Hello,

We sell parts to club pilots who race drones through gates, and we want our own bare frame for a 200 mm first-person-view racing quadcopter (200 mm motor to motor on the diagonal). Pilots fit their own equipment. We expect to sell about 1,000 frames a year at a middle price.

The frame must take 5 inch (127 mm) propellers with at least 5 mm between discs. The motors are 28 mm across and 32 g, with M3 holes on 16 and 19 mm circles. Each pulls 14 N with 0.2 N m of torque, and spins at up to 29,000 rpm unloaded. The electronics are a stack 25 mm tall on a 20 x 20 mm M2 pattern. The camera is 19 mm wide with M2 side holes, the second one 7 mm from the pivot (4 mm on some makes). Pilots want at least 60 degrees of tilt adjustment. The four-cell pack is held by a 15 mm strap. All this equipment weighs about 380 g.

Pilots feel every gram and anything that blocks the propeller wash. Please keep the bare frame under 120 g, and within a case pocket of 190 x 190 x 50 mm without propellers.

It will hit gates and land in damp grass. Whatever breaks must be replaceable at the trackside with hex keys and a small spanner, leaving the electronics in place. Leads get chafed in crashes, and a bare one should not short against the surface it lies on.

We have CNC mills and routers, a lathe, laser cutting and printers in house. Moulders, casters, anodisers, sheet stockists and fastener dealers are nearby.

Regards,
Purchasing, club racing parts

# The design

**What the loads ask for**

Full throttle is 4 × 14 = 56 N. Each motor bends its arm upward, and the pack and stack pull on the cage with up to the same 56 N. These loads are small. Side knocks from gates are larger and have no fixed value, so I decide what should break first and make that piece cheap to change. Stiffness, mass and blocked wash settle the rest.

**Where the motors stand**

A square X with a 200 mm diagonal puts the motors 141 mm apart both ways. I keep the arms at 45 degrees but let the front and rear pairs cross the centre line 12.5 mm apart. This lengthens the cage between the roots by that much. The motors then stand 135.1 mm apart across and 147.5 mm along, so the 127 mm discs clear by 8.1 and 20.5 mm.

**Arms on edge**

One flat X-shaped plate would have the fewest pieces, but one broken arm would scrap it. I use four separate arms.

A 12 x 4 mm arm can lie flat or stand on edge. Its second moment is 64 mm⁴ flat and 576 mm⁴ on edge. With 14 N acting 51 mm beyond the root cheeks, and 7 GPa for the sheet, the tip rises 1.4 mm flat and 0.16 mm on edge. On edge it also shows the wash 4 mm instead of 12. The cost is weakness sideways, which the braces address in part.

**The sheet, and what it costs in stiffness**

Woven carbon-epoxy, at about 55 GPa, is the stiff choice, but it conducts, and three motor leads lie along every arm. I choose phenolic laminate. It insulates, routs cleanly and is cheaper. It is also about eight times less stiff, and the check shows the result. Thrust causes only about 6 MPa in the arm.

**A root that sets the angle**

Four loose brackets between two plates would leave each arm's angle to screw clearance. Instead, one aluminium 7075-T6 side frame on each side carries the front and rear outer cheeks, two posts and two thin rails. Each arm ends in a fork 30 mm high whose two heels seat on a post. A 3 mm inner cheek closes the joint, and three M3 x 10 screws pass through 3 mm of outer cheek and 4 mm of arm into 3 mm of thread.

The upper and lower screws are 23.6 mm apart. If they alone carry the thrust's moment, each sees 14 × 62.8 / 23.6 = 37 N.

The side frame is symmetrical, so one part serves left and right. Its opening, 39 x 26 mm, admits the leads. At 2,000 pieces of 30 mm height, a year's need is about 60 m of profile. That is too little to repay an extrusion die, so it is milled from bar.

**The cage**

Two 2 mm plates stand 30 mm apart, enough for the 25 mm stack. Six M3 x 8 screws hold each plate, four into the posts and two into bought standoffs near the tail. Both plates have the 20 x 20 pattern. Only the top plate has strap slots.

**A seat on a 4 mm edge**

A motor cannot be screwed to the edge of a 4 mm sheet. A milled 7075 mount drops into a notch in the arm and straddles it with two lugs. The notch edges hold its lobes within 0.06 mm each way along the arm, and one M3 x 12 bolt with a lock nut closes the lugs.

Sheet thickness varies, so the arm is milled to 3.7 mm where the lugs grip. The lug gap is 3.72 mm. The motor seat stands 0.5 mm above the arm, so the motor base clears it.

**Braces that share a side knock**

A 2.5 mm laminate brace joins the front and rear mounts on each side. Its notches push onto the lugs with 0.04 mm of interference, and they stand at right angles, so the brace cannot slide in its plane. The bolt heads pass 0.3 mm beneath and keep it from dropping out. Two motor screws at each end also clamp it in flight. These must be 2.5 mm longer than the others.

**Camera between two plates**

Two 1.5 mm plates stand 19 mm apart. Their tabs enter the top and bottom plates, and their shoulders stand 30.05 mm apart in the 30 mm cage, so the plate screws clamp them without brackets. A curved slot at 7 mm radius sweeps 90 degrees. Two short slots at 4 mm radius serve the other cameras. The lower one sweeps 60 degrees and leaves a wall of 2.5 mm to the long slot.

**Making it**

The flat pieces are drilled and routed from sheet in one set-up each, with no tooling to repay at this volume. Drilled reliefs clear the inside corners where tabs and notches must seat. The side frame, inner cheek and mount are milled and anodised black. The side frame needs the most set-ups and is likely to be the dearest piece.

**Assembly and a trackside repair**

1. Screw the side frames and standoffs to the bottom plate.
2. Seat each arm on its post, add the inner cheek and drive three screws.
3. Stand the camera plates in their slots and fit the top plate.
4. Push on the mounts, then the braces, and close them with the four bolts.

The camera is screwed between its plates before they go in, because the front roots cover the pivot holes from the side.

To change an arm, the pilot removes two mount bolts, the four long motor screws on that side and three root screws. The brace drops, the mount lifts out with its motor, and the arm draws out. The stack stays in place.

**Check against the brief**

- Diagonal 200 mm: met.
- Disc clearance 5 mm: met, 8.1 mm at the closest pair. The discs also pass over the arm roots, whose tops stand 13 mm above the motor seats, so the height of the propeller on the chosen motor is to be tested.
- Pocket 190 x 190 x 50 mm: met, 162 x 172 x 42 mm over brace ends, mounts and screw heads. Fitted motors have 25 mm above their seats; their height must come from the buyer.
- Mass under 120 g: met by estimate, at about 105 g. That is above the 97 g aimed for, so the first frame must be weighed.
- Thrust of 14 N and torque of 0.2 N m per motor: met in strength. Thrust gives about 6 MPa in the arm, and the torque adds 200 / 32 = 6 MPa: 12 in all, against about 100 at break.
- Running at up to 29,000 rpm: open, as the sums below put resonances inside that range; to be tested once they are moved out.
- Motor and strap fits: met, with slots for both circles and 16 mm for the 15 mm strap. Stack: met in height, 25 in 30 mm, but only boards up to 26.6 mm wide drop between the rails, so I ask the buyer for their width. A place for the pack clear of the discs: missed, as described below.
- Tilt of 60 degrees: the slot gives 90 for the 7 mm cameras. Clearance of the camera body under the top plate is to be tested. Cameras with 4 mm spacing get 60 in the lower short slot, where 35 would miss, and 30 in the upper one. Where their level view falls in the lower slot is to be tested.
- Low wash blockage: met along the free arms, 4 mm wide. With their cheeks the roots are 10 mm wide, under the outer 12 mm of each disc's radius. The braces lie flat and put a 5 mm strip under the discs.
- Trackside repair: met for an arm, with nine screws and two nuts. Met for the top plate, with six screws, provided that the pack and antenna leads leave through the open tail, where the standoffs leave 16.6 − 4.5 = 12.1 mm between them. Missed for the bottom plate, which carries the stack, and for the side frames, through which the soldered motor leads pass. A separate stack tray and split rails would cost grams and stiffness, so I ask the buyer: may the bottom plate and side frames wait for the workshop?
- No short from a chafed lead: met on the arms and plates, missed at the motor mounts, root cheeks and side openings. Only the anodising insulates there, and the steel screws are bare, so leads need a sleeve. Four 100 mm lengths of woven sleeve must go in the box, to be slipped on before the leads are soldered; the kit doesn't list them yet.
- Gate knocks and damp grass: to be tested. The laminate swells when wet and the lug gap spares only 0.02 mm, so a seal for its edges has to be chosen first.
- Middle price: not costed; the milled pieces have to be priced first.

The main weak spot is the sheet's stiffness. An arm of 90 N/mm carrying about 35 g resonates near 250 Hz, or 15,000 rpm, inside the motors' range. Sideways, at 10 N/mm without the brace, it does so near 85 Hz, or 5,000 rpm. The same outlines in carbon-epoxy would lift these to about 43,000 and only 14,000 rpm, at the cost of insulation. A stiffer arm or brace has to be worked out before release, and flight tests must then check the gyro.

Sideways, an unbraced arm breaks at about 75 N: 75 × 45 mm on a section modulus of 33 mm³ is about 100 MPa. The outer cheek is estimated to yield at about 124 N, so the cheap piece should go first. The brace helps mainly when it is pulled: pushed, with hinged ends, it bows at about 20 N, so a knock that drives one arm toward the other is shared only in part. To share it fully the brace must be thicker, and the bolts lower to make room.

The bottom plate is only 6 mm above the ground. With the pack strapped below, the aircraft would rest on the pack and not on its feet. A hard landing could then pierce a cell and start a fire, so only the top plate has strap slots and the pack must ride there. Its place is still missed. The pack starts 15 mm above the motor seats, where the discs are likely to turn beside it, and its corners can meet them: a pack 35 mm wide touches the discs at 69 mm of length, and keeps 5 mm from them only up to 54 mm. A seat that holds the pack clear has to be worked out, with a pad over the six screw heads, which stand 1.65 mm proud. For this I need the sizes of the pilots' packs from the buyer. The model that follows does not have this seat, and must not be released until it has. With the top plate on, a key does not reach the upper short camera slot, nor the whole travel of the long one. The slots or the root windows must move to let it in.

design.py (build123d, millimetres) builds the pieces and their assembly, and ends with product, the parts list, where each made piece names the folder of its shop programs. Its other words: bodies: what moves as one, the first standing still; joints: a tree, each at 0 in the pose drawn; order: each copy with the way it comes from, and how far; carries: the load of its use; yearly: how many are made in a year; spec: the ratings, loads, sizes and flows of such a product.

FILE: design.py
"""200 mm racing quadcopter frame kit: four arms on edge, a milled cage, two side braces. The nose points to -y."""

import math

from build123d import *


YEARLY = 1000
SHEET = "woven 3K carbon-epoxy sheet"
LAMINATE = "phenolic laminate"
ALLOY = "aluminium 7075-T6"

# Layout: a stretched X. Stations along an arm count from where its line crosses the centre line.
DIAGONAL = 200
SPREAD = 45  # arms to the centre line
REACH = 95.5  # station of the motor axis
MOTOR_X = REACH * math.sin(math.radians(SPREAD))
MOTOR_Y = math.sqrt((DIAGONAL / 2) ** 2 - MOTOR_X**2)
CROSSING = MOTOR_Y - REACH * math.cos(math.radians(SPREAD))
FLOOR = 8  # cage floor above the feet
CAGE_H = 30
MID = FLOOR + CAGE_H / 2
ROOF = FLOOR + CAGE_H
SEAT = 25  # motor seats above the feet

# Screws and fits
M3 = 3
M3_PITCH = 0.5
M3_CORE = M3 - M3_PITCH
M3_FIT = 3.1  # holes that locate their piece on its screws
M3_CLOSE = 3.2  # ISO 273 fine
M3_FREE = 3.4  # ISO 273 medium
M2_CLOSE = 2.2  # ISO 273 fine
PLAY = 0.1  # between two milled faces
LAND_PLAY = 0.3  # round the lug that lies on the arm's land
RELIEF_D = 1.6  # at the inside corners of tabs and notches, mostly
ROOT_SCREW_L = 10
PLATE_SCREW_L = 8
MOUNT_BOLT_L = 12
BOLT_PROUD = 0.8  # out of its nut, so that full thread runs through the nylon ring
SCREW_TIP = 0.35
BUTTON_D, BUTTON_H, BUTTON_RIM, BUTTON_TOP, BUTTON_KEY = 5.7, 1.65, 0.25, 2.6, 2  # ISO 7380 M3
CAP_D, CAP_H, CAP_EDGE, CAP_KEY = 5.5, 3, 0.25, 2.5  # ISO 4762 M3: a straight head that shuts the brace in, mostly
NUT_AF, NUT_AC, NUT_EDGE, NUT_HEX_H, NUT_H, NUT_COLLAR = 5.5, 6.4, 0.4, 2.4, 4, 5.2  # ISO 10511 M3
NUT_RING_D, NUT_RING_SUNK = 3.8, 0.3  # the nylon ring, inside the crown

# Arm root: the outline, window and screw holes that the arm's fork shares with its two cheeks
FORK_END = 26.5  # both heels of the fork seat on the post here: they square the arm and share its sideways moment
ROOT_SHOULDER = 34.7
ROOT_NOSE = 44.2
ROOT_NOSE_H = 4.6
ROOT_SLOPE = (CAGE_H - ROOT_NOSE_H) / 2 / (ROOT_NOSE - ROOT_SHOULDER)
WINDOW_H = 18.4
WINDOW_TIP = 38.8
WINDOW_SHOULDER = WINDOW_TIP - WINDOW_H / 2 / ROOT_SLOPE
WINDOW_R = 1.8
ROOT_PAIR, ROOT_PAIR_PITCH, ROOT_SINGLE = 32.7, 23.6, 41
ROOT_HOLES = [(ROOT_PAIR, ROOT_PAIR_PITCH / 2), (ROOT_SINGLE, 0), (ROOT_PAIR, -ROOT_PAIR_PITCH / 2)]
CHEEK_T = 3
CHEEK_BACK = 23.5  # the inner cheek bears on the post, which is as wide as the arm is thick
CHEEK_CHAMFER = 0.6
WINDOW_CHAMFER = 0.4
THREAD_MOUTH = 3.4

# Arm
ARM_T = 4  # sheet sorted to within 0.05
ARM_DEPTH = 12
ARM_LOW = 12.5
ARM_TOP = ARM_LOW + ARM_DEPTH
FLARE_TOP_R, FLARE_LOW_R = 20, 10
NOTCH_L = 11.2  # its four edges lie against the flanks of the mount's lobes
LAND_T = 3.7  # one face is milled down where the lugs grip, so that each arm fits them alike
# Foot and bumper: from the motor axis, above the floor, corner radius
ARM_TIP = [(-4.8, ARM_LOW, 6), (-3.8, 6, 1), (1.4, 0, 1), (4.1, 0, 1), (5, 2, 1), (5.6, 14.6, 4), (11.3, 15.7, 1),
           (13.8, 18.3, 1), (13.8, 20.5, 1), (10, ARM_TOP, 1)]

# Motor mount: M3 slots for 22 mm motors, whose opposite holes are 16 or 19 apart
MOUNT_T = 4
MOTOR_CIRCLES = (16, 19)
LOBE_W = 5
HUB = 10
HUB_R = 1.6
MOUNT_CHAMFER = 0.3
CLIP_BORE, CLIP_DEPTH = 6, 2  # room for the clip on the motor's shaft
SHAFT_BORE = 3
LUG_W = 5.5
LUG_SPAN = MOUNT_BOLT_L - NUT_H - BOLT_PROUD  # over both lugs
LUG_FIT = 0.02
LUG_GAP = LAND_T + LUG_FIT
LUG_GAP_Y = (ARM_T - LAND_T) / 2  # off centre: the thicker lug lies on the land
LUG_LEAD_IN = 0.4
LUG_ROOT_R = 0.5  # on the outer faces, which the bolt puts in tension

# Brace: pushed onto two lugs up to the lobes, and shut in there by the bolts' heads.
# It passes a side knock on to the next arm; in flight two screws of each motor, longer by its thickness, also clamp it.
BRACE_T = 2.5  # it nearly fills the room between lobes and bolt head
BRACE_PLAY = 0.3  # the bolt's head passes under the thickest sheet
BRACE_W = 5
BRACE_OUT = 5  # its middle, outboard of the motor axes
EYE_D = 9.5
BRACE_BLEND = 4
BRACE_GRIP = 0.04  # its notch is this much narrower than the lug, whose round end leads it in
BRACE_NOTCH = 4.5  # the notch's floor from the arm's middle, clear of the lug's root
BRACE_DROP = MOUNT_T + BRACE_T  # its underside below the seat
BOLT_DROP = BRACE_DROP + BRACE_PLAY + CAP_D / 2  # bolt axis below the seat

# Top and bottom plate. Outlines are right halves: x, y, corner radius.
PLATE_T = 2
WAIST = (15.4, 10.3)
HIP, HIP_R = (18.3, 13.3), 3
CORNER = (19.8, 23.5)  # the flank runs from the hip toward this point
FRONT_CORNER_R = 1
PLATE_FRONT = 26  # station at which the plates end over the front arms
POST_SCREW = (16.7, 22.1)
STANDOFF_AT = (8.3, 24)
STANDOFF_D = 4.5
STANDOFF_THREAD = 10  # at each end
STACK = 20  # 20 x 20 flight stack, M2
STRAP_X, STRAP_L, STRAP_W = 12.3, 16, 1.6  # for a 15 mm battery strap, in the top plate only: a pack below would take the landings
OPENING_R = 0.8
ANTENNA_Y, ANTENNA_AF = 3.8, 9
CHEVRON = [(0, 14.2, 0), (5.8, 10.8, OPENING_R), (2.8, 18, OPENING_R), (0, 19.4, OPENING_R)]
END_DIAMOND = [(6.2, 15.7), (9.6, 13.7), (12.7, 16), (9.9, 19.4)]
MID_DIAMOND = [(2.5, -4.3), (5.3, -7.1), (8.3, -4.2), (6.2, -2.1)]
TAIL = [(19.9, 25.6, 3), (12.2, 24.7, 1.5), (10.8, 27.2, 1.5), (7.2, 28.4, 0.8), (5.2, 24.2, 2), (0, 22.6, 12)]
TOP_NOSE = [(0, -19.8, 0), (4.6, -19.8, 4), (8.8, -26.5, 1), (11, -26.5, 1), (12.6, -24.9, 1.5)]
TOP_EAR_X = 15.3
BOTTOM_NOSE = [(0, -26.8, 3), (2, -26.2, 0.5), (2.1, -23.4, 1.5), (6.4, -24.4, 2.5), (6.5, -29.6, 0.5)]
BOTTOM_EAR_X = 11.5
TIE_SLOT_AT, TIE_SLOT_L = (2.6, 18.6), 4.5

# Side frame
RAIL_T = 2
RAIL_IN = 13.3
RAIL_R = 2  # a cutter leaves the inside corners of the flank round
RAIL_CHAMFER = 0.3
SIDE_OPENING_L = 39
SIDE_OPENING_R = 2
CHAMFER_START = 23.5
CHAMFER_TIP = 0.3  # the cone that ends the chamfer has its point this far outside the edge
POST_THREAD, POST_DRILLED = 7, 9.5
NECK_RELIEF = 8  # depth of the drilled relief that rounds the corner between cheek and post, past the cheek's neck
DRILL_POINT = 140

# Camera plate, for a 19 mm micro camera with M2 screws: y, z, corner radius.
# The camera is screwed between its plates before they go in; later a ball-end key reaches its pivot through the root window.
CAMERA_W = 19
CAMERA_T = 1.5
CAMERA_X = (CAMERA_W + CAMERA_T) / 2
TAB_L = 4
TAB_LEAD_IN = 0.3
TAB_SLOT_L, TAB_SLOT_W = 5.1, CAMERA_T + PLAY  # the round ends close on the tab's corners
SHOULDER_PINCH = 0.05  # the shoulders stand this much higher than the posts, so that the plate screws clamp them
TOP_TAB_Y = -21.7
BOTTOM_TAB_Y = -25.5
CAMERA_STEP = -26.8
CAMERA_FRONT = [(-34.5, ROOF + PLATE_T, 1), (-44.7, 30.5, 1), (-40.7, 20.2, 1), (-32.5, 16, 6)]
CAMERA_TOE, CAMERA_HEEL, CAMERA_REAR = -30.8, -19.5, -17  # ends of the sole, and of the shoulder under the top plate
CAMERA_HOLLOW, CAMERA_HORN = (-21.5, 20), (-15.8, 32.5)  # the back is an arc from the heel through these
PIVOT = (-30, 27.5)
TILT_SLOTS = [(7, 100, 90), (4, 10, 30), (4, 230, 60)]  # radius, first angle, sweep

STANDING = (Align.CENTER, Align.CENTER, Align.MIN)


def beside_arm(station, across):
    """Plan position by the rear right arm; across counts toward the brace."""
    sin, cos = math.sin(math.radians(SPREAD)), math.cos(math.radians(SPREAD))
    return station * sin + across * cos, CROSSING + station * cos - across * sin


def meet(a, b, c, d):
    """Where the lines ab and cd cross."""
    t = ((c[0] - a[0]) * (d[1] - c[1]) - (c[1] - a[1]) * (d[0] - c[0])) / ((b[0] - a[0]) * (d[1] - c[1]) - (b[1] - a[1]) * (d[0] - c[0]))
    return a[0] + t * (b[0] - a[0]), a[1] + t * (b[1] - a[1])


def both_sides(half):
    """A right half, and its mirror image on the way back."""
    return half + [(-x, y, r) for x, y, r in reversed(half) if x]


def both_ends(half):
    """An upper half, and its mirror image on the way back."""
    return half + [(x, -y, r) for x, y, r in reversed(half) if y]


def rounded_polygon(corners):
    """A sketch through corners (x, y, radius)."""
    points = [c[:2] for c in corners]
    area = sum(a[0] * b[1] - b[0] * a[1] for a, b in zip(points, points[1:] + points[:1]))
    with BuildSketch() as shape:
        Polygon(*(points if area > 0 else points[::-1]), align=None)
        for x, y, radius in corners:
            if radius:
                fillet(shape.vertices().sort_by_distance((x, y, 0))[0], radius)
    return shape.sketch


def relief_at(x, y, way_x, way_y):
    """Centre of the relief that clears the inside corner x, y, which is open toward way_x, way_y."""
    step = (RELIEF_D / 2 - PLAY / 2) / math.sqrt(2)
    return x + way_x * step, y + way_y * step


def root_outline(back):
    return rounded_polygon(both_ends([(back, CAGE_H / 2, 0), (ROOT_SHOULDER, CAGE_H / 2, 0), (ROOT_NOSE, ROOT_NOSE_H / 2, 0)]))


def root_window():
    return rounded_polygon(both_ends([(FORK_END, WINDOW_H / 2, WINDOW_R), (WINDOW_SHOULDER, WINDOW_H / 2, WINDOW_R), (WINDOW_TIP, 0, WINDOW_R)]))


def lug_land():
    """Round the bolt hole, and open to the notch above it."""
    with BuildSketch() as land:
        with Locations((REACH, SEAT - (MOUNT_T + BOLT_DROP) / 2)):
            SlotCenterToCenter(BOLT_DROP - MOUNT_T, LUG_W + LAND_PLAY, rotation=90)
    return land.sketch


def make_arm():
    """x: station along the arm, y: height above the feet."""
    notch_floor = SEAT - MOUNT_T
    corners = [
        (FORK_END, FLOOR, 0), (ROOT_SHOULDER, FLOOR, 0), (ROOT_SHOULDER + (ARM_LOW - FLOOR) / ROOT_SLOPE, ARM_LOW, FLARE_LOW_R),
        *[(REACH + x, y, r) for x, y, r in ARM_TIP],
        (ROOT_SHOULDER + (ROOF - ARM_TOP) / ROOT_SLOPE, ARM_TOP, FLARE_TOP_R), (ROOT_SHOULDER, ROOF, 0), (FORK_END, ROOF, 0),
        (FORK_END, MID + WINDOW_H / 2, 0), (WINDOW_SHOULDER, MID + WINDOW_H / 2, WINDOW_R), (WINDOW_TIP, MID, WINDOW_R),
        (WINDOW_SHOULDER, MID - WINDOW_H / 2, WINDOW_R), (FORK_END, MID - WINDOW_H / 2, 0),
    ]
    with BuildPart() as arm:
        with BuildSketch():
            add(rounded_polygon(corners))
            with Locations((REACH, notch_floor)):
                Rectangle(NOTCH_L, MOUNT_T, align=(Align.CENTER, Align.MIN), mode=Mode.SUBTRACT)
            with Locations(*[relief_at(REACH + end * NOTCH_L / 2, notch_floor, -end, 1) for end in (-1, 1)]):
                Circle(RELIEF_D / 2, mode=Mode.SUBTRACT)
        extrude(amount=ARM_T)
        extrude(Plane.XY.offset(LAND_T) * lug_land(), amount=ARM_T - LAND_T, mode=Mode.SUBTRACT)
        with Locations(*[(x, MID + y) for x, y in ROOT_HOLES], (REACH, SEAT - BOLT_DROP)):
            Hole(M3_FIT / 2)
    return arm.part


def make_cheek():
    """The inner cheek, with its chamfered face up."""
    with BuildPart() as cheek:
        extrude(root_outline(CHEEK_BACK), amount=CHEEK_T)
        chamfer(cheek.faces().sort_by(Axis.Z)[-1].edges(), CHEEK_CHAMFER)
        extrude(root_window(), amount=CHEEK_T, mode=Mode.SUBTRACT)
        chamfer(cheek.faces().sort_by(Axis.Z)[-1].inner_wires()[0].edges(), WINDOW_CHAMFER)
        with Locations(*[(x, y, CHEEK_T) for x, y in ROOT_HOLES]):
            CounterSinkHole(M3 / 2, THREAD_MOUTH / 2, counter_sink_angle=90)
    return cheek.part


CHEEK_FACE = ARM_T / 2 + CHEEK_T
POST_FACE = -ARM_T / 2
NECK_RELIEF_AT = beside_arm(FORK_END, (ARM_T - RELIEF_D) / 2)
RAIL_END = meet(HIP, CORNER, beside_arm(0, CHEEK_FACE), beside_arm(REACH, CHEEK_FACE))
POST_HEEL = meet((RAIL_IN, 0), (RAIL_IN, 1), beside_arm(0, POST_FACE), beside_arm(REACH, POST_FACE))


def cheek_plane(end):
    """The middle plane of the rear (1) or front (-1) right arm, facing the brace."""
    along, across = Vector(*beside_arm(1, 0)) - (0, CROSSING), Vector(*beside_arm(0, 1)) - (0, CROSSING)
    return Plane((0, end * CROSSING, 0), x_dir=(along.X, end * along.Y, 0), z_dir=(across.X, end * across.Y, 0))


def side_frame_plan():
    return rounded_polygon(both_ends([
        (*WAIST, RAIL_R), (*HIP, HIP_R), (*RAIL_END, RAIL_R), (*beside_arm(ROOT_NOSE, CHEEK_FACE), 0), (*beside_arm(ROOT_NOSE, ARM_T / 2), 0),
        (*beside_arm(FORK_END, ARM_T / 2), 0), (*beside_arm(FORK_END, POST_FACE), 0), (*POST_HEEL, 0)]))


def on_flank(edge):
    """Whether an edge of the side frame's plan faces the brace."""
    x, y, _ = edge @ 0.5
    return x > RAIL_IN + PLAY and cheek_plane(1).to_local_coords(Vector(x, abs(y))).Z > CHEEK_FACE - PLAY


def side_opening():
    return rounded_polygon([(u * SIDE_OPENING_L / 2, v * (CAGE_H / 2 - RAIL_T), SIDE_OPENING_R) for u, v in ((1, 1), (-1, 1), (-1, -1), (1, -1))])


def cheek_waste():
    """What is cut off an outer cheek: beyond its outline, the chamfer and the window. z counts from the arm's middle."""
    spare = 1
    with BuildPart() as keep:
        extrude(Plane.XY.offset(ARM_T / 2) * root_outline(0), amount=CHEEK_T)
        chamfer(keep.faces().sort_by(Axis.Z)[-1].edges(), CHEEK_CHAMFER)
        extrude(Plane.XY.offset(ARM_T / 2) * root_window(), amount=CHEEK_T, mode=Mode.SUBTRACT)
        chamfer(keep.faces().sort_by(Axis.Z)[-1].inner_wires()[0].edges(), WINDOW_CHAMFER)
    with BuildPart() as waste:
        with Locations((CHAMFER_START, 0, ARM_T / 2)):
            Box(ROOT_NOSE + spare - CHAMFER_START, CAGE_H + 2 * spare, CHEEK_T + spare, align=(Align.MIN, Align.CENTER, Align.MIN))
        add(keep.part, mode=Mode.SUBTRACT)
    return waste.part


def make_side_frame():
    """Two outer cheeks, their posts and two rails in one piece; the origin is the middle of the cage."""
    run_out = CHEEK_CHAMFER + CHAMFER_TIP
    with BuildPart() as frame:
        extrude(side_frame_plan(), amount=CAGE_H / 2, both=True)
        chamfer(frame.edges().filter_by(Plane.XY).filter_by(on_flank), RAIL_CHAMFER)
        extrude(Plane.YZ * side_opening(), amount=ROOT_NOSE, mode=Mode.SUBTRACT)
        for end in (1, -1):
            plane = cheek_plane(end)
            add(plane * cheek_waste(), mode=Mode.SUBTRACT)
            with Locations(*[plane.location * Pos(CHAMFER_START, edge * (CAGE_H / 2 + CHAMFER_TIP), CHEEK_FACE - run_out) for edge in (1, -1)]):
                Cone(0, run_out + PLAY, run_out + PLAY, align=STANDING, mode=Mode.SUBTRACT)
            with Locations(*[plane.location * Pos(x, y, ARM_T / 2) for x, y in ROOT_HOLES]):
                Cylinder(M3_FIT / 2, CHEEK_T, align=STANDING, mode=Mode.SUBTRACT)
        for face in (Plane.XY.offset(CAGE_H / 2), Plane.XY.reverse().offset(CAGE_H / 2)):
            for (x, y), d, depth in ((POST_SCREW, M3_CORE, POST_DRILLED), (NECK_RELIEF_AT, RELIEF_D, NECK_RELIEF)):
                mouths = [face.location * Pos(x, end * y) for end in (1, -1)]
                point = d / 2 / math.tan(math.radians(DRILL_POINT / 2))
                with Locations(*mouths):
                    Hole(d / 2, depth)
                with Locations(*[mouth * Pos(0, 0, -depth - point) for mouth in mouths]):
                    Cone(0, d / 2, point, align=STANDING, mode=Mode.SUBTRACT)
            with Locations(*[face.location * Pos(POST_SCREW[0], end * POST_SCREW[1]) for end in (1, -1)]):
                Hole(M3 / 2, POST_THREAD)
    return frame.part


SLOT_MIDDLE = sum(MOTOR_CIRCLES) / 4
SLOT_TRAVEL = (MOTOR_CIRCLES[1] - MOTOR_CIRCLES[0]) / 2


def mount_outline():
    with BuildSketch() as outline:
        Rectangle(HUB, HUB)
        for angle in (SPREAD, -SPREAD):
            SlotCenterToCenter(MOTOR_CIRCLES[1], LOBE_W, rotation=angle)
        fillet([v for v in outline.vertices() if math.hypot(v.X, v.Y) < MOTOR_CIRCLES[0] / 2], HUB_R)
    return outline.sketch


def motor_slots():
    with BuildSketch() as slots:
        with PolarLocations(SLOT_MIDDLE, 4, start_angle=SPREAD):
            SlotCenterToCenter(SLOT_TRAVEL, M3_CLOSE)
    return slots.sketch


def make_motor_mount():
    """The origin is the middle of the motor seat; x runs along the arm."""
    lug_end = -BOLT_DROP - LUG_W / 2
    with BuildPart() as mount:
        extrude(mount_outline(), amount=-MOUNT_T)
        extrude(motor_slots(), amount=-MOUNT_T, mode=Mode.SUBTRACT)
        CounterBoreHole(SHAFT_BORE / 2, CLIP_BORE / 2, CLIP_DEPTH, MOUNT_T)
        bore_floor, seat = mount.faces().filter_by(Plane.XY).sort_by(Axis.Z)[-2:]
        chamfer(seat.edges() + bore_floor.inner_wires()[0].edges(), MOUNT_CHAMFER)
        with BuildSketch(Plane.XZ):
            with Locations((0, -MOUNT_T)):
                Rectangle(LUG_W, BOLT_DROP - MOUNT_T, align=(Align.CENTER, Align.MAX))
            with Locations((0, -BOLT_DROP)):
                Circle(LUG_W / 2)
                Circle(M3_FIT / 2, mode=Mode.SUBTRACT)
        extrude(amount=LUG_SPAN / 2, both=True)
        fillet(mount.edges(Select.LAST).filter_by(Axis.X).group_by(Axis.Z)[-1], LUG_ROOT_R)
        gap = rounded_polygon(both_sides([(LUG_GAP / 2, -MOUNT_T, 0), (LUG_GAP / 2, lug_end + LUG_LEAD_IN, 0), (LUG_GAP / 2 + 2 * LUG_LEAD_IN, lug_end - LUG_LEAD_IN, 0)]))
        extrude(Plane.YZ * Pos(LUG_GAP_Y, 0) * gap, amount=LUG_W, both=True, mode=Mode.SUBTRACT)
    return mount.part


def make_brace():
    """The right brace; the origin lies midway between its two motor axes."""
    at_arm = Pos(0, MOTOR_Y) * Rot(0, 0, -90 - SPREAD)
    web = SLOT_MIDDLE * math.sin(math.radians(SPREAD))
    half_notch = (LUG_W - BRACE_GRIP) / 2
    with BuildPart() as brace:
        with BuildSketch() as half:
            with Locations((BRACE_OUT, 0)):
                Rectangle(BRACE_W, MOTOR_Y, align=(Align.CENTER, Align.MIN))
            eyes = [Pos(0, MOTOR_Y) * Rot(0, 0, angle) * Pos(SLOT_MIDDLE, 0) for angle in (0, -90)]
            with Locations(*eyes):
                Circle(EYE_D / 2)
            with Locations(at_arm):
                Rectangle(2 * web, web, align=(Align.CENTER, Align.MIN))
            for x in (BRACE_OUT - BRACE_W / 2, BRACE_OUT + BRACE_W / 2):
                fillet(ShapeList(v for v in half.vertices() if abs(v.X - x) < 1e-6 and v.Y > 0).sort_by(Axis.Y)[0], BRACE_BLEND)
            with Locations(*eyes):
                SlotCenterToCenter(SLOT_TRAVEL, M3_FREE, mode=Mode.SUBTRACT)  # for two of the motor screws
            # Clear of the arm, and notched round the lug
            with Locations(at_arm):
                Rectangle(2 * MOTOR_CIRCLES[1], ARM_T + 2 * PLAY, mode=Mode.SUBTRACT)
                Rectangle(2 * half_notch, 2 * BRACE_NOTCH, mode=Mode.SUBTRACT)
            with Locations(*[at_arm * Pos(*relief_at(side * half_notch, BRACE_NOTCH, -side, -1)) for side in (-1, 1)]):
                Circle(RELIEF_D / 2, mode=Mode.SUBTRACT)
        extrude(amount=BRACE_T)
        mirror(about=Plane.XZ)
    return brace.part


def plate_outline(nose, ear_x):
    """Nose, the edge that lies square across the front arm, flank and tail."""
    edge = [(x, -y) for x, y in (beside_arm(PLATE_FRONT, 0), beside_arm(PLATE_FRONT, 1))]
    ear = meet(*edge, (ear_x, 0), (ear_x, 1))
    corner = meet(*edge, (HIP[0], -HIP[1]), (CORNER[0], -CORNER[1]))
    tail = meet(HIP, CORNER, TAIL[0][:2], TAIL[1][:2])
    flank = [(HIP[0], -HIP[1], HIP_R), (WAIST[0], -WAIST[1], RAIL_R), (*WAIST, RAIL_R), (*HIP, HIP_R)]
    corners = both_sides(nose + [(*ear, FRONT_CORNER_R), (*corner, FRONT_CORNER_R)] + flank + [(*tail, TAIL[0][2])] + TAIL[1:])
    return rounded_polygon(corners[1:] if nose[0][1] == nose[1][1] else corners)


def plate_openings(tab_y, diamonds):
    with BuildSketch() as openings:
        with Locations((CAMERA_X, tab_y), (-CAMERA_X, tab_y)):
            SlotOverall(TAB_SLOT_L, TAB_SLOT_W, rotation=90)
        for diamond in diamonds:
            for side in (1, -1):
                add(rounded_polygon([(side * x, y, OPENING_R) for x, y in diamond]))
    return openings.sketch


POST_SCREWS = [(side * POST_SCREW[0], end * POST_SCREW[1]) for end in (1, -1) for side in (1, -1)]
STANDOFFS = [(side * STANDOFF_AT[0], STANDOFF_AT[1]) for side in (1, -1)]


def make_top_plate():
    with BuildPart() as plate:
        extrude(plate_outline(TOP_NOSE, TOP_EAR_X), amount=PLATE_T)
        extrude(plate_openings(TOP_TAB_Y, [END_DIAMOND, MID_DIAMOND]), amount=PLATE_T, mode=Mode.SUBTRACT)
        extrude(rounded_polygon(both_sides(CHEVRON)), amount=PLATE_T, mode=Mode.SUBTRACT)
        with BuildSketch():
            with GridLocations(2 * STRAP_X, 0, 2, 1):
                SlotOverall(STRAP_L, STRAP_W, rotation=90)
        extrude(amount=PLATE_T, mode=Mode.SUBTRACT)
        with BuildSketch() as antenna:
            with Locations((0, ANTENNA_Y)):
                RegularPolygon(ANTENNA_AF / 2, 6, major_radius=False, rotation=30)
            fillet(antenna.vertices(), OPENING_R)
        extrude(amount=PLATE_T, mode=Mode.SUBTRACT)
        with Locations(*POST_SCREWS, *STANDOFFS):
            Hole(M3_FIT / 2)
        with GridLocations(STACK, STACK, 2, 2):
            Hole(M2_CLOSE / 2)
    return plate.part


def make_bottom_plate():
    front_diamond = [(x, -y) for x, y in END_DIAMOND]
    with BuildPart() as plate:
        extrude(plate_outline(BOTTOM_NOSE, BOTTOM_EAR_X), amount=PLATE_T)  # the tail follows the top plate's
        extrude(plate_openings(BOTTOM_TAB_Y, [END_DIAMOND, front_diamond]), amount=PLATE_T, mode=Mode.SUBTRACT)
        with BuildSketch():
            with Locations(*[Pos(side * TIE_SLOT_AT[0], TIE_SLOT_AT[1]) * Rot(0, 0, -side * SPREAD) for side in (1, -1)]):
                SlotOverall(TIE_SLOT_L, STRAP_W)
        extrude(amount=PLATE_T, mode=Mode.SUBTRACT)
        with Locations(*POST_SCREWS, *STANDOFFS):
            Hole(M3_FIT / 2)
        with GridLocations(STACK, STACK, 2, 2):
            Hole(M2_CLOSE / 2)
    return plate.part


def make_camera_plate():
    """x: the frame's y, y: height above the feet."""
    sole, shoulder = FLOOR - SHOULDER_PINCH / 2, ROOF + SHOULDER_PINCH / 2
    toe, heel, top = (CAMERA_TOE, sole), (CAMERA_HEEL, sole), (CAMERA_REAR, shoulder)
    corners = [(CAMERA_STEP, shoulder, 0), (CAMERA_STEP, ROOF + PLATE_T, 0), *CAMERA_FRONT, *[(*p, 0) for p in (toe, heel, CAMERA_HORN, top)]]
    reliefs = [relief_at(CAMERA_STEP, shoulder, 1, 1)]
    reliefs += [relief_at(TOP_TAB_Y + end * TAB_L / 2, shoulder, end, 1) for end in (-1, 1)]
    reliefs += [relief_at(BOTTOM_TAB_Y + end * TAB_L / 2, sole, end, -1) for end in (-1, 1)]
    with BuildSketch() as tab:
        Rectangle(TAB_L, 2 * PLATE_T)
        chamfer(tab.vertices(), TAB_LEAD_IN)
    with BuildPart() as plate:
        with BuildSketch():
            add(rounded_polygon(corners))
            with BuildLine():
                ThreePointArc(heel, CAMERA_HOLLOW, CAMERA_HORN)
                Line(CAMERA_HORN, heel)
            make_face(mode=Mode.SUBTRACT)
            with Locations((TOP_TAB_Y, ROOF), (BOTTOM_TAB_Y, FLOOR)):
                add(tab.sketch)
            with Locations(*reliefs):
                Circle(RELIEF_D / 2, mode=Mode.SUBTRACT)
            for radius, first, sweep in TILT_SLOTS:
                with BuildLine(mode=Mode.PRIVATE) as arc:
                    CenterArc(PIVOT, radius, first, sweep)
                SlotArc(arc.edge(), M2_CLOSE, mode=Mode.SUBTRACT)
        extrude(amount=CAMERA_T)
        with Locations(PIVOT):
            Hole(M2_CLOSE / 2)
    return plate.part


def make_standoff():
    with BuildPart() as standoff:
        Cylinder(STANDOFF_D / 2, CAGE_H, align=STANDING)
        with Locations(Plane.XY.offset(CAGE_H), Plane.XY.reverse()):
            Hole(M3 / 2, STANDOFF_THREAD)
    return standoff.part


def shank(length):
    """Half the section of an M3 screw, from the axis round its tip to the head."""
    return (0, -length), (M3 / 2 - SCREW_TIP, -length), (M3 / 2, SCREW_TIP - length), (M3 / 2, 0)


def make_button_screw(length):
    with BuildPart() as screw:
        with BuildSketch(Plane.XZ):
            with BuildLine():
                Polyline((BUTTON_TOP / 2, BUTTON_H), (0, BUTTON_H), *shank(length), (BUTTON_D / 2, 0), (BUTTON_D / 2, BUTTON_RIM))
                RadiusArc((BUTTON_D / 2, BUTTON_RIM), (BUTTON_TOP / 2, BUTTON_H), -M3)
            make_face()
        revolve(axis=Axis.Z)
        with BuildSketch(Plane.XY.offset(BUTTON_H)):
            RegularPolygon(BUTTON_KEY / 2, 6, major_radius=False)
        extrude(amount=-BUTTON_KEY / 2, mode=Mode.SUBTRACT)
    return screw.part


def make_cap_screw(length):
    with BuildPart() as screw:
        with BuildSketch(Plane.XZ):
            Polygon((0, CAP_H), *shank(length), (CAP_D / 2, 0), (CAP_D / 2, CAP_H), align=None)
        revolve(axis=Axis.Z)
        chamfer(screw.edges().sort_by(Axis.Z)[-1], CAP_EDGE)
        with BuildSketch(Plane.XY.offset(CAP_H)):
            RegularPolygon(CAP_KEY / 2, 6, major_radius=False)
        extrude(amount=-CAP_H / 2, mode=Mode.SUBTRACT)
    return screw.part


def make_lock_nut():
    with BuildPart() as nut:
        Cylinder(NUT_AC / 2, NUT_HEX_H, align=STANDING)
        chamfer(nut.edges().filter_by(GeomType.CIRCLE), NUT_EDGE)
        with BuildSketch():
            RegularPolygon(NUT_AF / 2, 6, major_radius=False)
        extrude(amount=NUT_HEX_H, mode=Mode.INTERSECT)
        Cylinder(NUT_COLLAR / 2, NUT_H, align=STANDING)
        fillet(nut.edges().sort_by(Axis.Z)[-1], M3_PITCH)
        with Locations((0, 0, NUT_H)):
            CounterBoreHole(M3 / 2, NUT_RING_D / 2, NUT_RING_SUNK)
    return nut.part


# Rear right, rear left, front left, front right: heading, and whether the brace lies to the arm's right (1) or left (-1)
HEADINGS = [(90 - SPREAD, 1), (90 + SPREAD, -1), (270 - SPREAD, 1), (270 + SPREAD, -1)]
ARMS = [Pos(0, CROSSING if heading < 180 else -CROSSING, 0) * Rot(0, 0, heading) for heading, _ in HEADINGS]
# On each arm's middle plane, with z toward the brace
ROOTS = [arm * Pos(0, 0, MID) * Rot(90 * side, 0, 0) for arm, (_, side) in zip(ARMS, HEADINGS)]
BOLTS = [arm * Pos(REACH, 0, SEAT - BOLT_DROP) * Rot(90 * side, 0, 0) for arm, (_, side) in zip(ARMS, HEADINGS)]
OVER = Rot(180, 0, 0)

if __name__ == "__main__":
    arm, cheek, side_frame, mount, brace = make_arm(), make_cheek(), make_side_frame(), make_motor_mount(), make_brace()
    top_plate, bottom_plate, camera_plate, standoff = make_top_plate(), make_bottom_plate(), make_camera_plate(), make_standoff()
    root_screw, plate_screw = make_button_screw(ROOT_SCREW_L), make_button_screw(PLATE_SCREW_L)
    mount_bolt, lock_nut = make_cap_screw(MOUNT_BOLT_L), make_lock_nut()
    assembly = Compound(children=[
        Pos(0, 0, FLOOR - PLATE_T) * bottom_plate,  # Bottom plate-1
        Pos(0, 0, ROOF) * top_plate,  # Top plate-1
        *[Pos(0, 0, MID) * Rot(0, 0, turn) * side_frame for turn in (0, 180)],  # Side frame
        *[Pos(x, y, FLOOR) * standoff for x, y in STANDOFFS],  # Standoff
        *[Plane.YZ.offset(side * CAMERA_X - CAMERA_T / 2).location * camera_plate for side in (1, -1)],  # Camera plate
        *[place * Rot(90, 0, 0) * Pos(0, 0, -ARM_T / 2) * arm for place in ARMS],  # Arm
        *[root * OVER * Pos(0, 0, ARM_T / 2) * cheek for root in ROOTS],  # Inner cheek
        *[place * Pos(REACH, 0, SEAT) * mount for place in ARMS],  # Motor mount
        *[Rot(0, 0, turn) * Pos(MOTOR_X, 0, SEAT - BRACE_DROP) * brace for turn in (0, 180)],  # Brace
        *[root * Pos(x, y, CHEEK_FACE) * root_screw for root in ROOTS for x, y in ROOT_HOLES],  # Root screw
        *[Pos(x, y, ROOF + PLATE_T) * plate_screw for x, y in POST_SCREWS + STANDOFFS],  # Plate screw
        *[Pos(x, y, FLOOR - PLATE_T) * OVER * plate_screw for x, y in POST_SCREWS + STANDOFFS],  # Plate screw
        *[place * Pos(0, 0, LUG_SPAN / 2) * mount_bolt for place in BOLTS],  # Mount bolt
        *[place * OVER * Pos(0, 0, LUG_SPAN / 2) * lock_nut for place in BOLTS],  # Lock nut
    ])

CARBON = "#363742 plastic"
ANODISED = "#17171a anodised"
PLATED = "blackened steel"
THRUST = 14  # newtons from one motor at full throttle


def m3_thread(start, end):
    return {"male": False, "d": M3, "pitch": M3_PITCH, "from": list(start), "to": list(end)}


def copies(name, first, last):
    return [f"{name}-{n}" for n in range(first, last + 1)]


def axis_of(place, way=1):
    """The z axis of a place, as a way in."""
    return [round(way * v, 6) for v in Plane(place).z_dir]


UP, DOWN = [0, 0, 1], [0, 0, -1]
# Each screw is tightened at its own step, to 0.9 N m. The close holes square the cage; each arm is held against its post, each mount into its notch.
order = [
    {"put": ["Bottom plate-1"]},
    {"put": copies("Side frame", 1, 2), "from": UP, "travel": 20},
    {"put": copies("Standoff", 1, 2), "from": UP, "travel": 35},
    {"put": copies("Plate screw", 7, 12), "from": DOWN, "travel": 15},
]
for n, root in enumerate(ROOTS, 1):
    order += [
        {"put": [f"Arm-{n}"], "from": [round(v, 6) for v in Plane(root).x_dir], "travel": 25},
        {"put": [f"Inner cheek-{n}"], "from": UP, "travel": 35},
        {"put": copies("Root screw", 3 * n - 2, 3 * n), "from": axis_of(root), "travel": 15},
    ]
order += [
    {"put": copies("Camera plate", 1, 2), "from": UP, "travel": 35},
    {"put": ["Top plate-1"], "from": UP, "travel": 15},
    {"put": copies("Plate screw", 1, 6), "from": UP, "travel": 15},
    {"put": copies("Motor mount", 1, 4), "from": UP, "travel": 15},
    {"put": copies("Brace", 1, 2), "from": DOWN, "travel": 25},
]
for n, place in enumerate(BOLTS, 1):
    order += [
        {"put": [f"Mount bolt-{n}"], "from": axis_of(place), "travel": 20},
        {"put": [f"Lock nut-{n}"], "from": axis_of(place, -1), "travel": 10},
    ]

# The kit is sold bare: motors, propellers, stack, camera, leads and battery are the pilot's, so it has no joints, drives or cables.
product = {
    "name": "200 mm FPV racing drone frame with arms on edge",
    "yearly": YEARLY,
    "pieces": {
        "Bottom plate": {"folder": "bottom_plate", "material": LAMINATE, "finish": CARBON},
        "Top plate": {"folder": "top_plate", "material": LAMINATE, "finish": CARBON},
        "Camera plate": {"folder": "camera_plate", "material": LAMINATE, "finish": CARBON},
        "Arm": {"folder": "arm", "material": LAMINATE, "finish": CARBON},
        "Brace": {"folder": "brace", "material": LAMINATE, "finish": CARBON},
        "Side frame": {"folder": "side_frame", "material": ALLOY, "finish": ANODISED,
                       "threads": [m3_thread((POST_SCREW[0], end * POST_SCREW[1], face * CAGE_H / 2), (POST_SCREW[0], end * POST_SCREW[1], face * (CAGE_H / 2 - POST_THREAD)))
                                   for end in (1, -1) for face in (1, -1)]},
        "Inner cheek": {"folder": "inner_cheek", "material": ALLOY, "finish": ANODISED, "threads": [m3_thread((x, y, 0), (x, y, CHEEK_T)) for x, y in ROOT_HOLES]},
        "Motor mount": {"folder": "motor_mount", "material": ALLOY, "finish": ANODISED},
        "Standoff": {"bought": f"round aluminium standoff M3 x {CAGE_H}, {STANDOFF_D} across, tapped at both ends", "material": "aluminium 6061-T6", "finish": ANODISED,
                     "grams": 0.9, "threads": [m3_thread((0, 0, 0), (0, 0, STANDOFF_THREAD)), m3_thread((0, 0, CAGE_H), (0, 0, CAGE_H - STANDOFF_THREAD))]},
        "Root screw": {"bought": f"ISO7380 M3x{ROOT_SCREW_L}", "finish": PLATED},
        "Plate screw": {"bought": f"ISO7380 M3x{PLATE_SCREW_L}", "finish": PLATED},
        "Mount bolt": {"bought": f"ISO4762 M3x{MOUNT_BOLT_L}", "finish": PLATED},
        "Lock nut": {"bought": "ISO10511 M3", "finish": "zinc steel"},
    },
    "bodies": {"frame": ["Bottom plate-1"]},
    "joints": [],
    "order": order,
    "carries": [{"on": ["Top plate-1", "Bottom plate-1"], "newtons": 4 * THRUST}],  # battery and stack at full throttle, borne in flight by the motors, not the feet
    "spec": {
        "grams": 97,
        "mates": [["Bottom plate-1", f"holes {STACK}"], ["Top plate-1", f"holes {STACK}"]],
        "loads": [{"on": name, "newtons": THRUST, "way": UP} for name in copies("Motor mount", 1, 4)],
    },
}
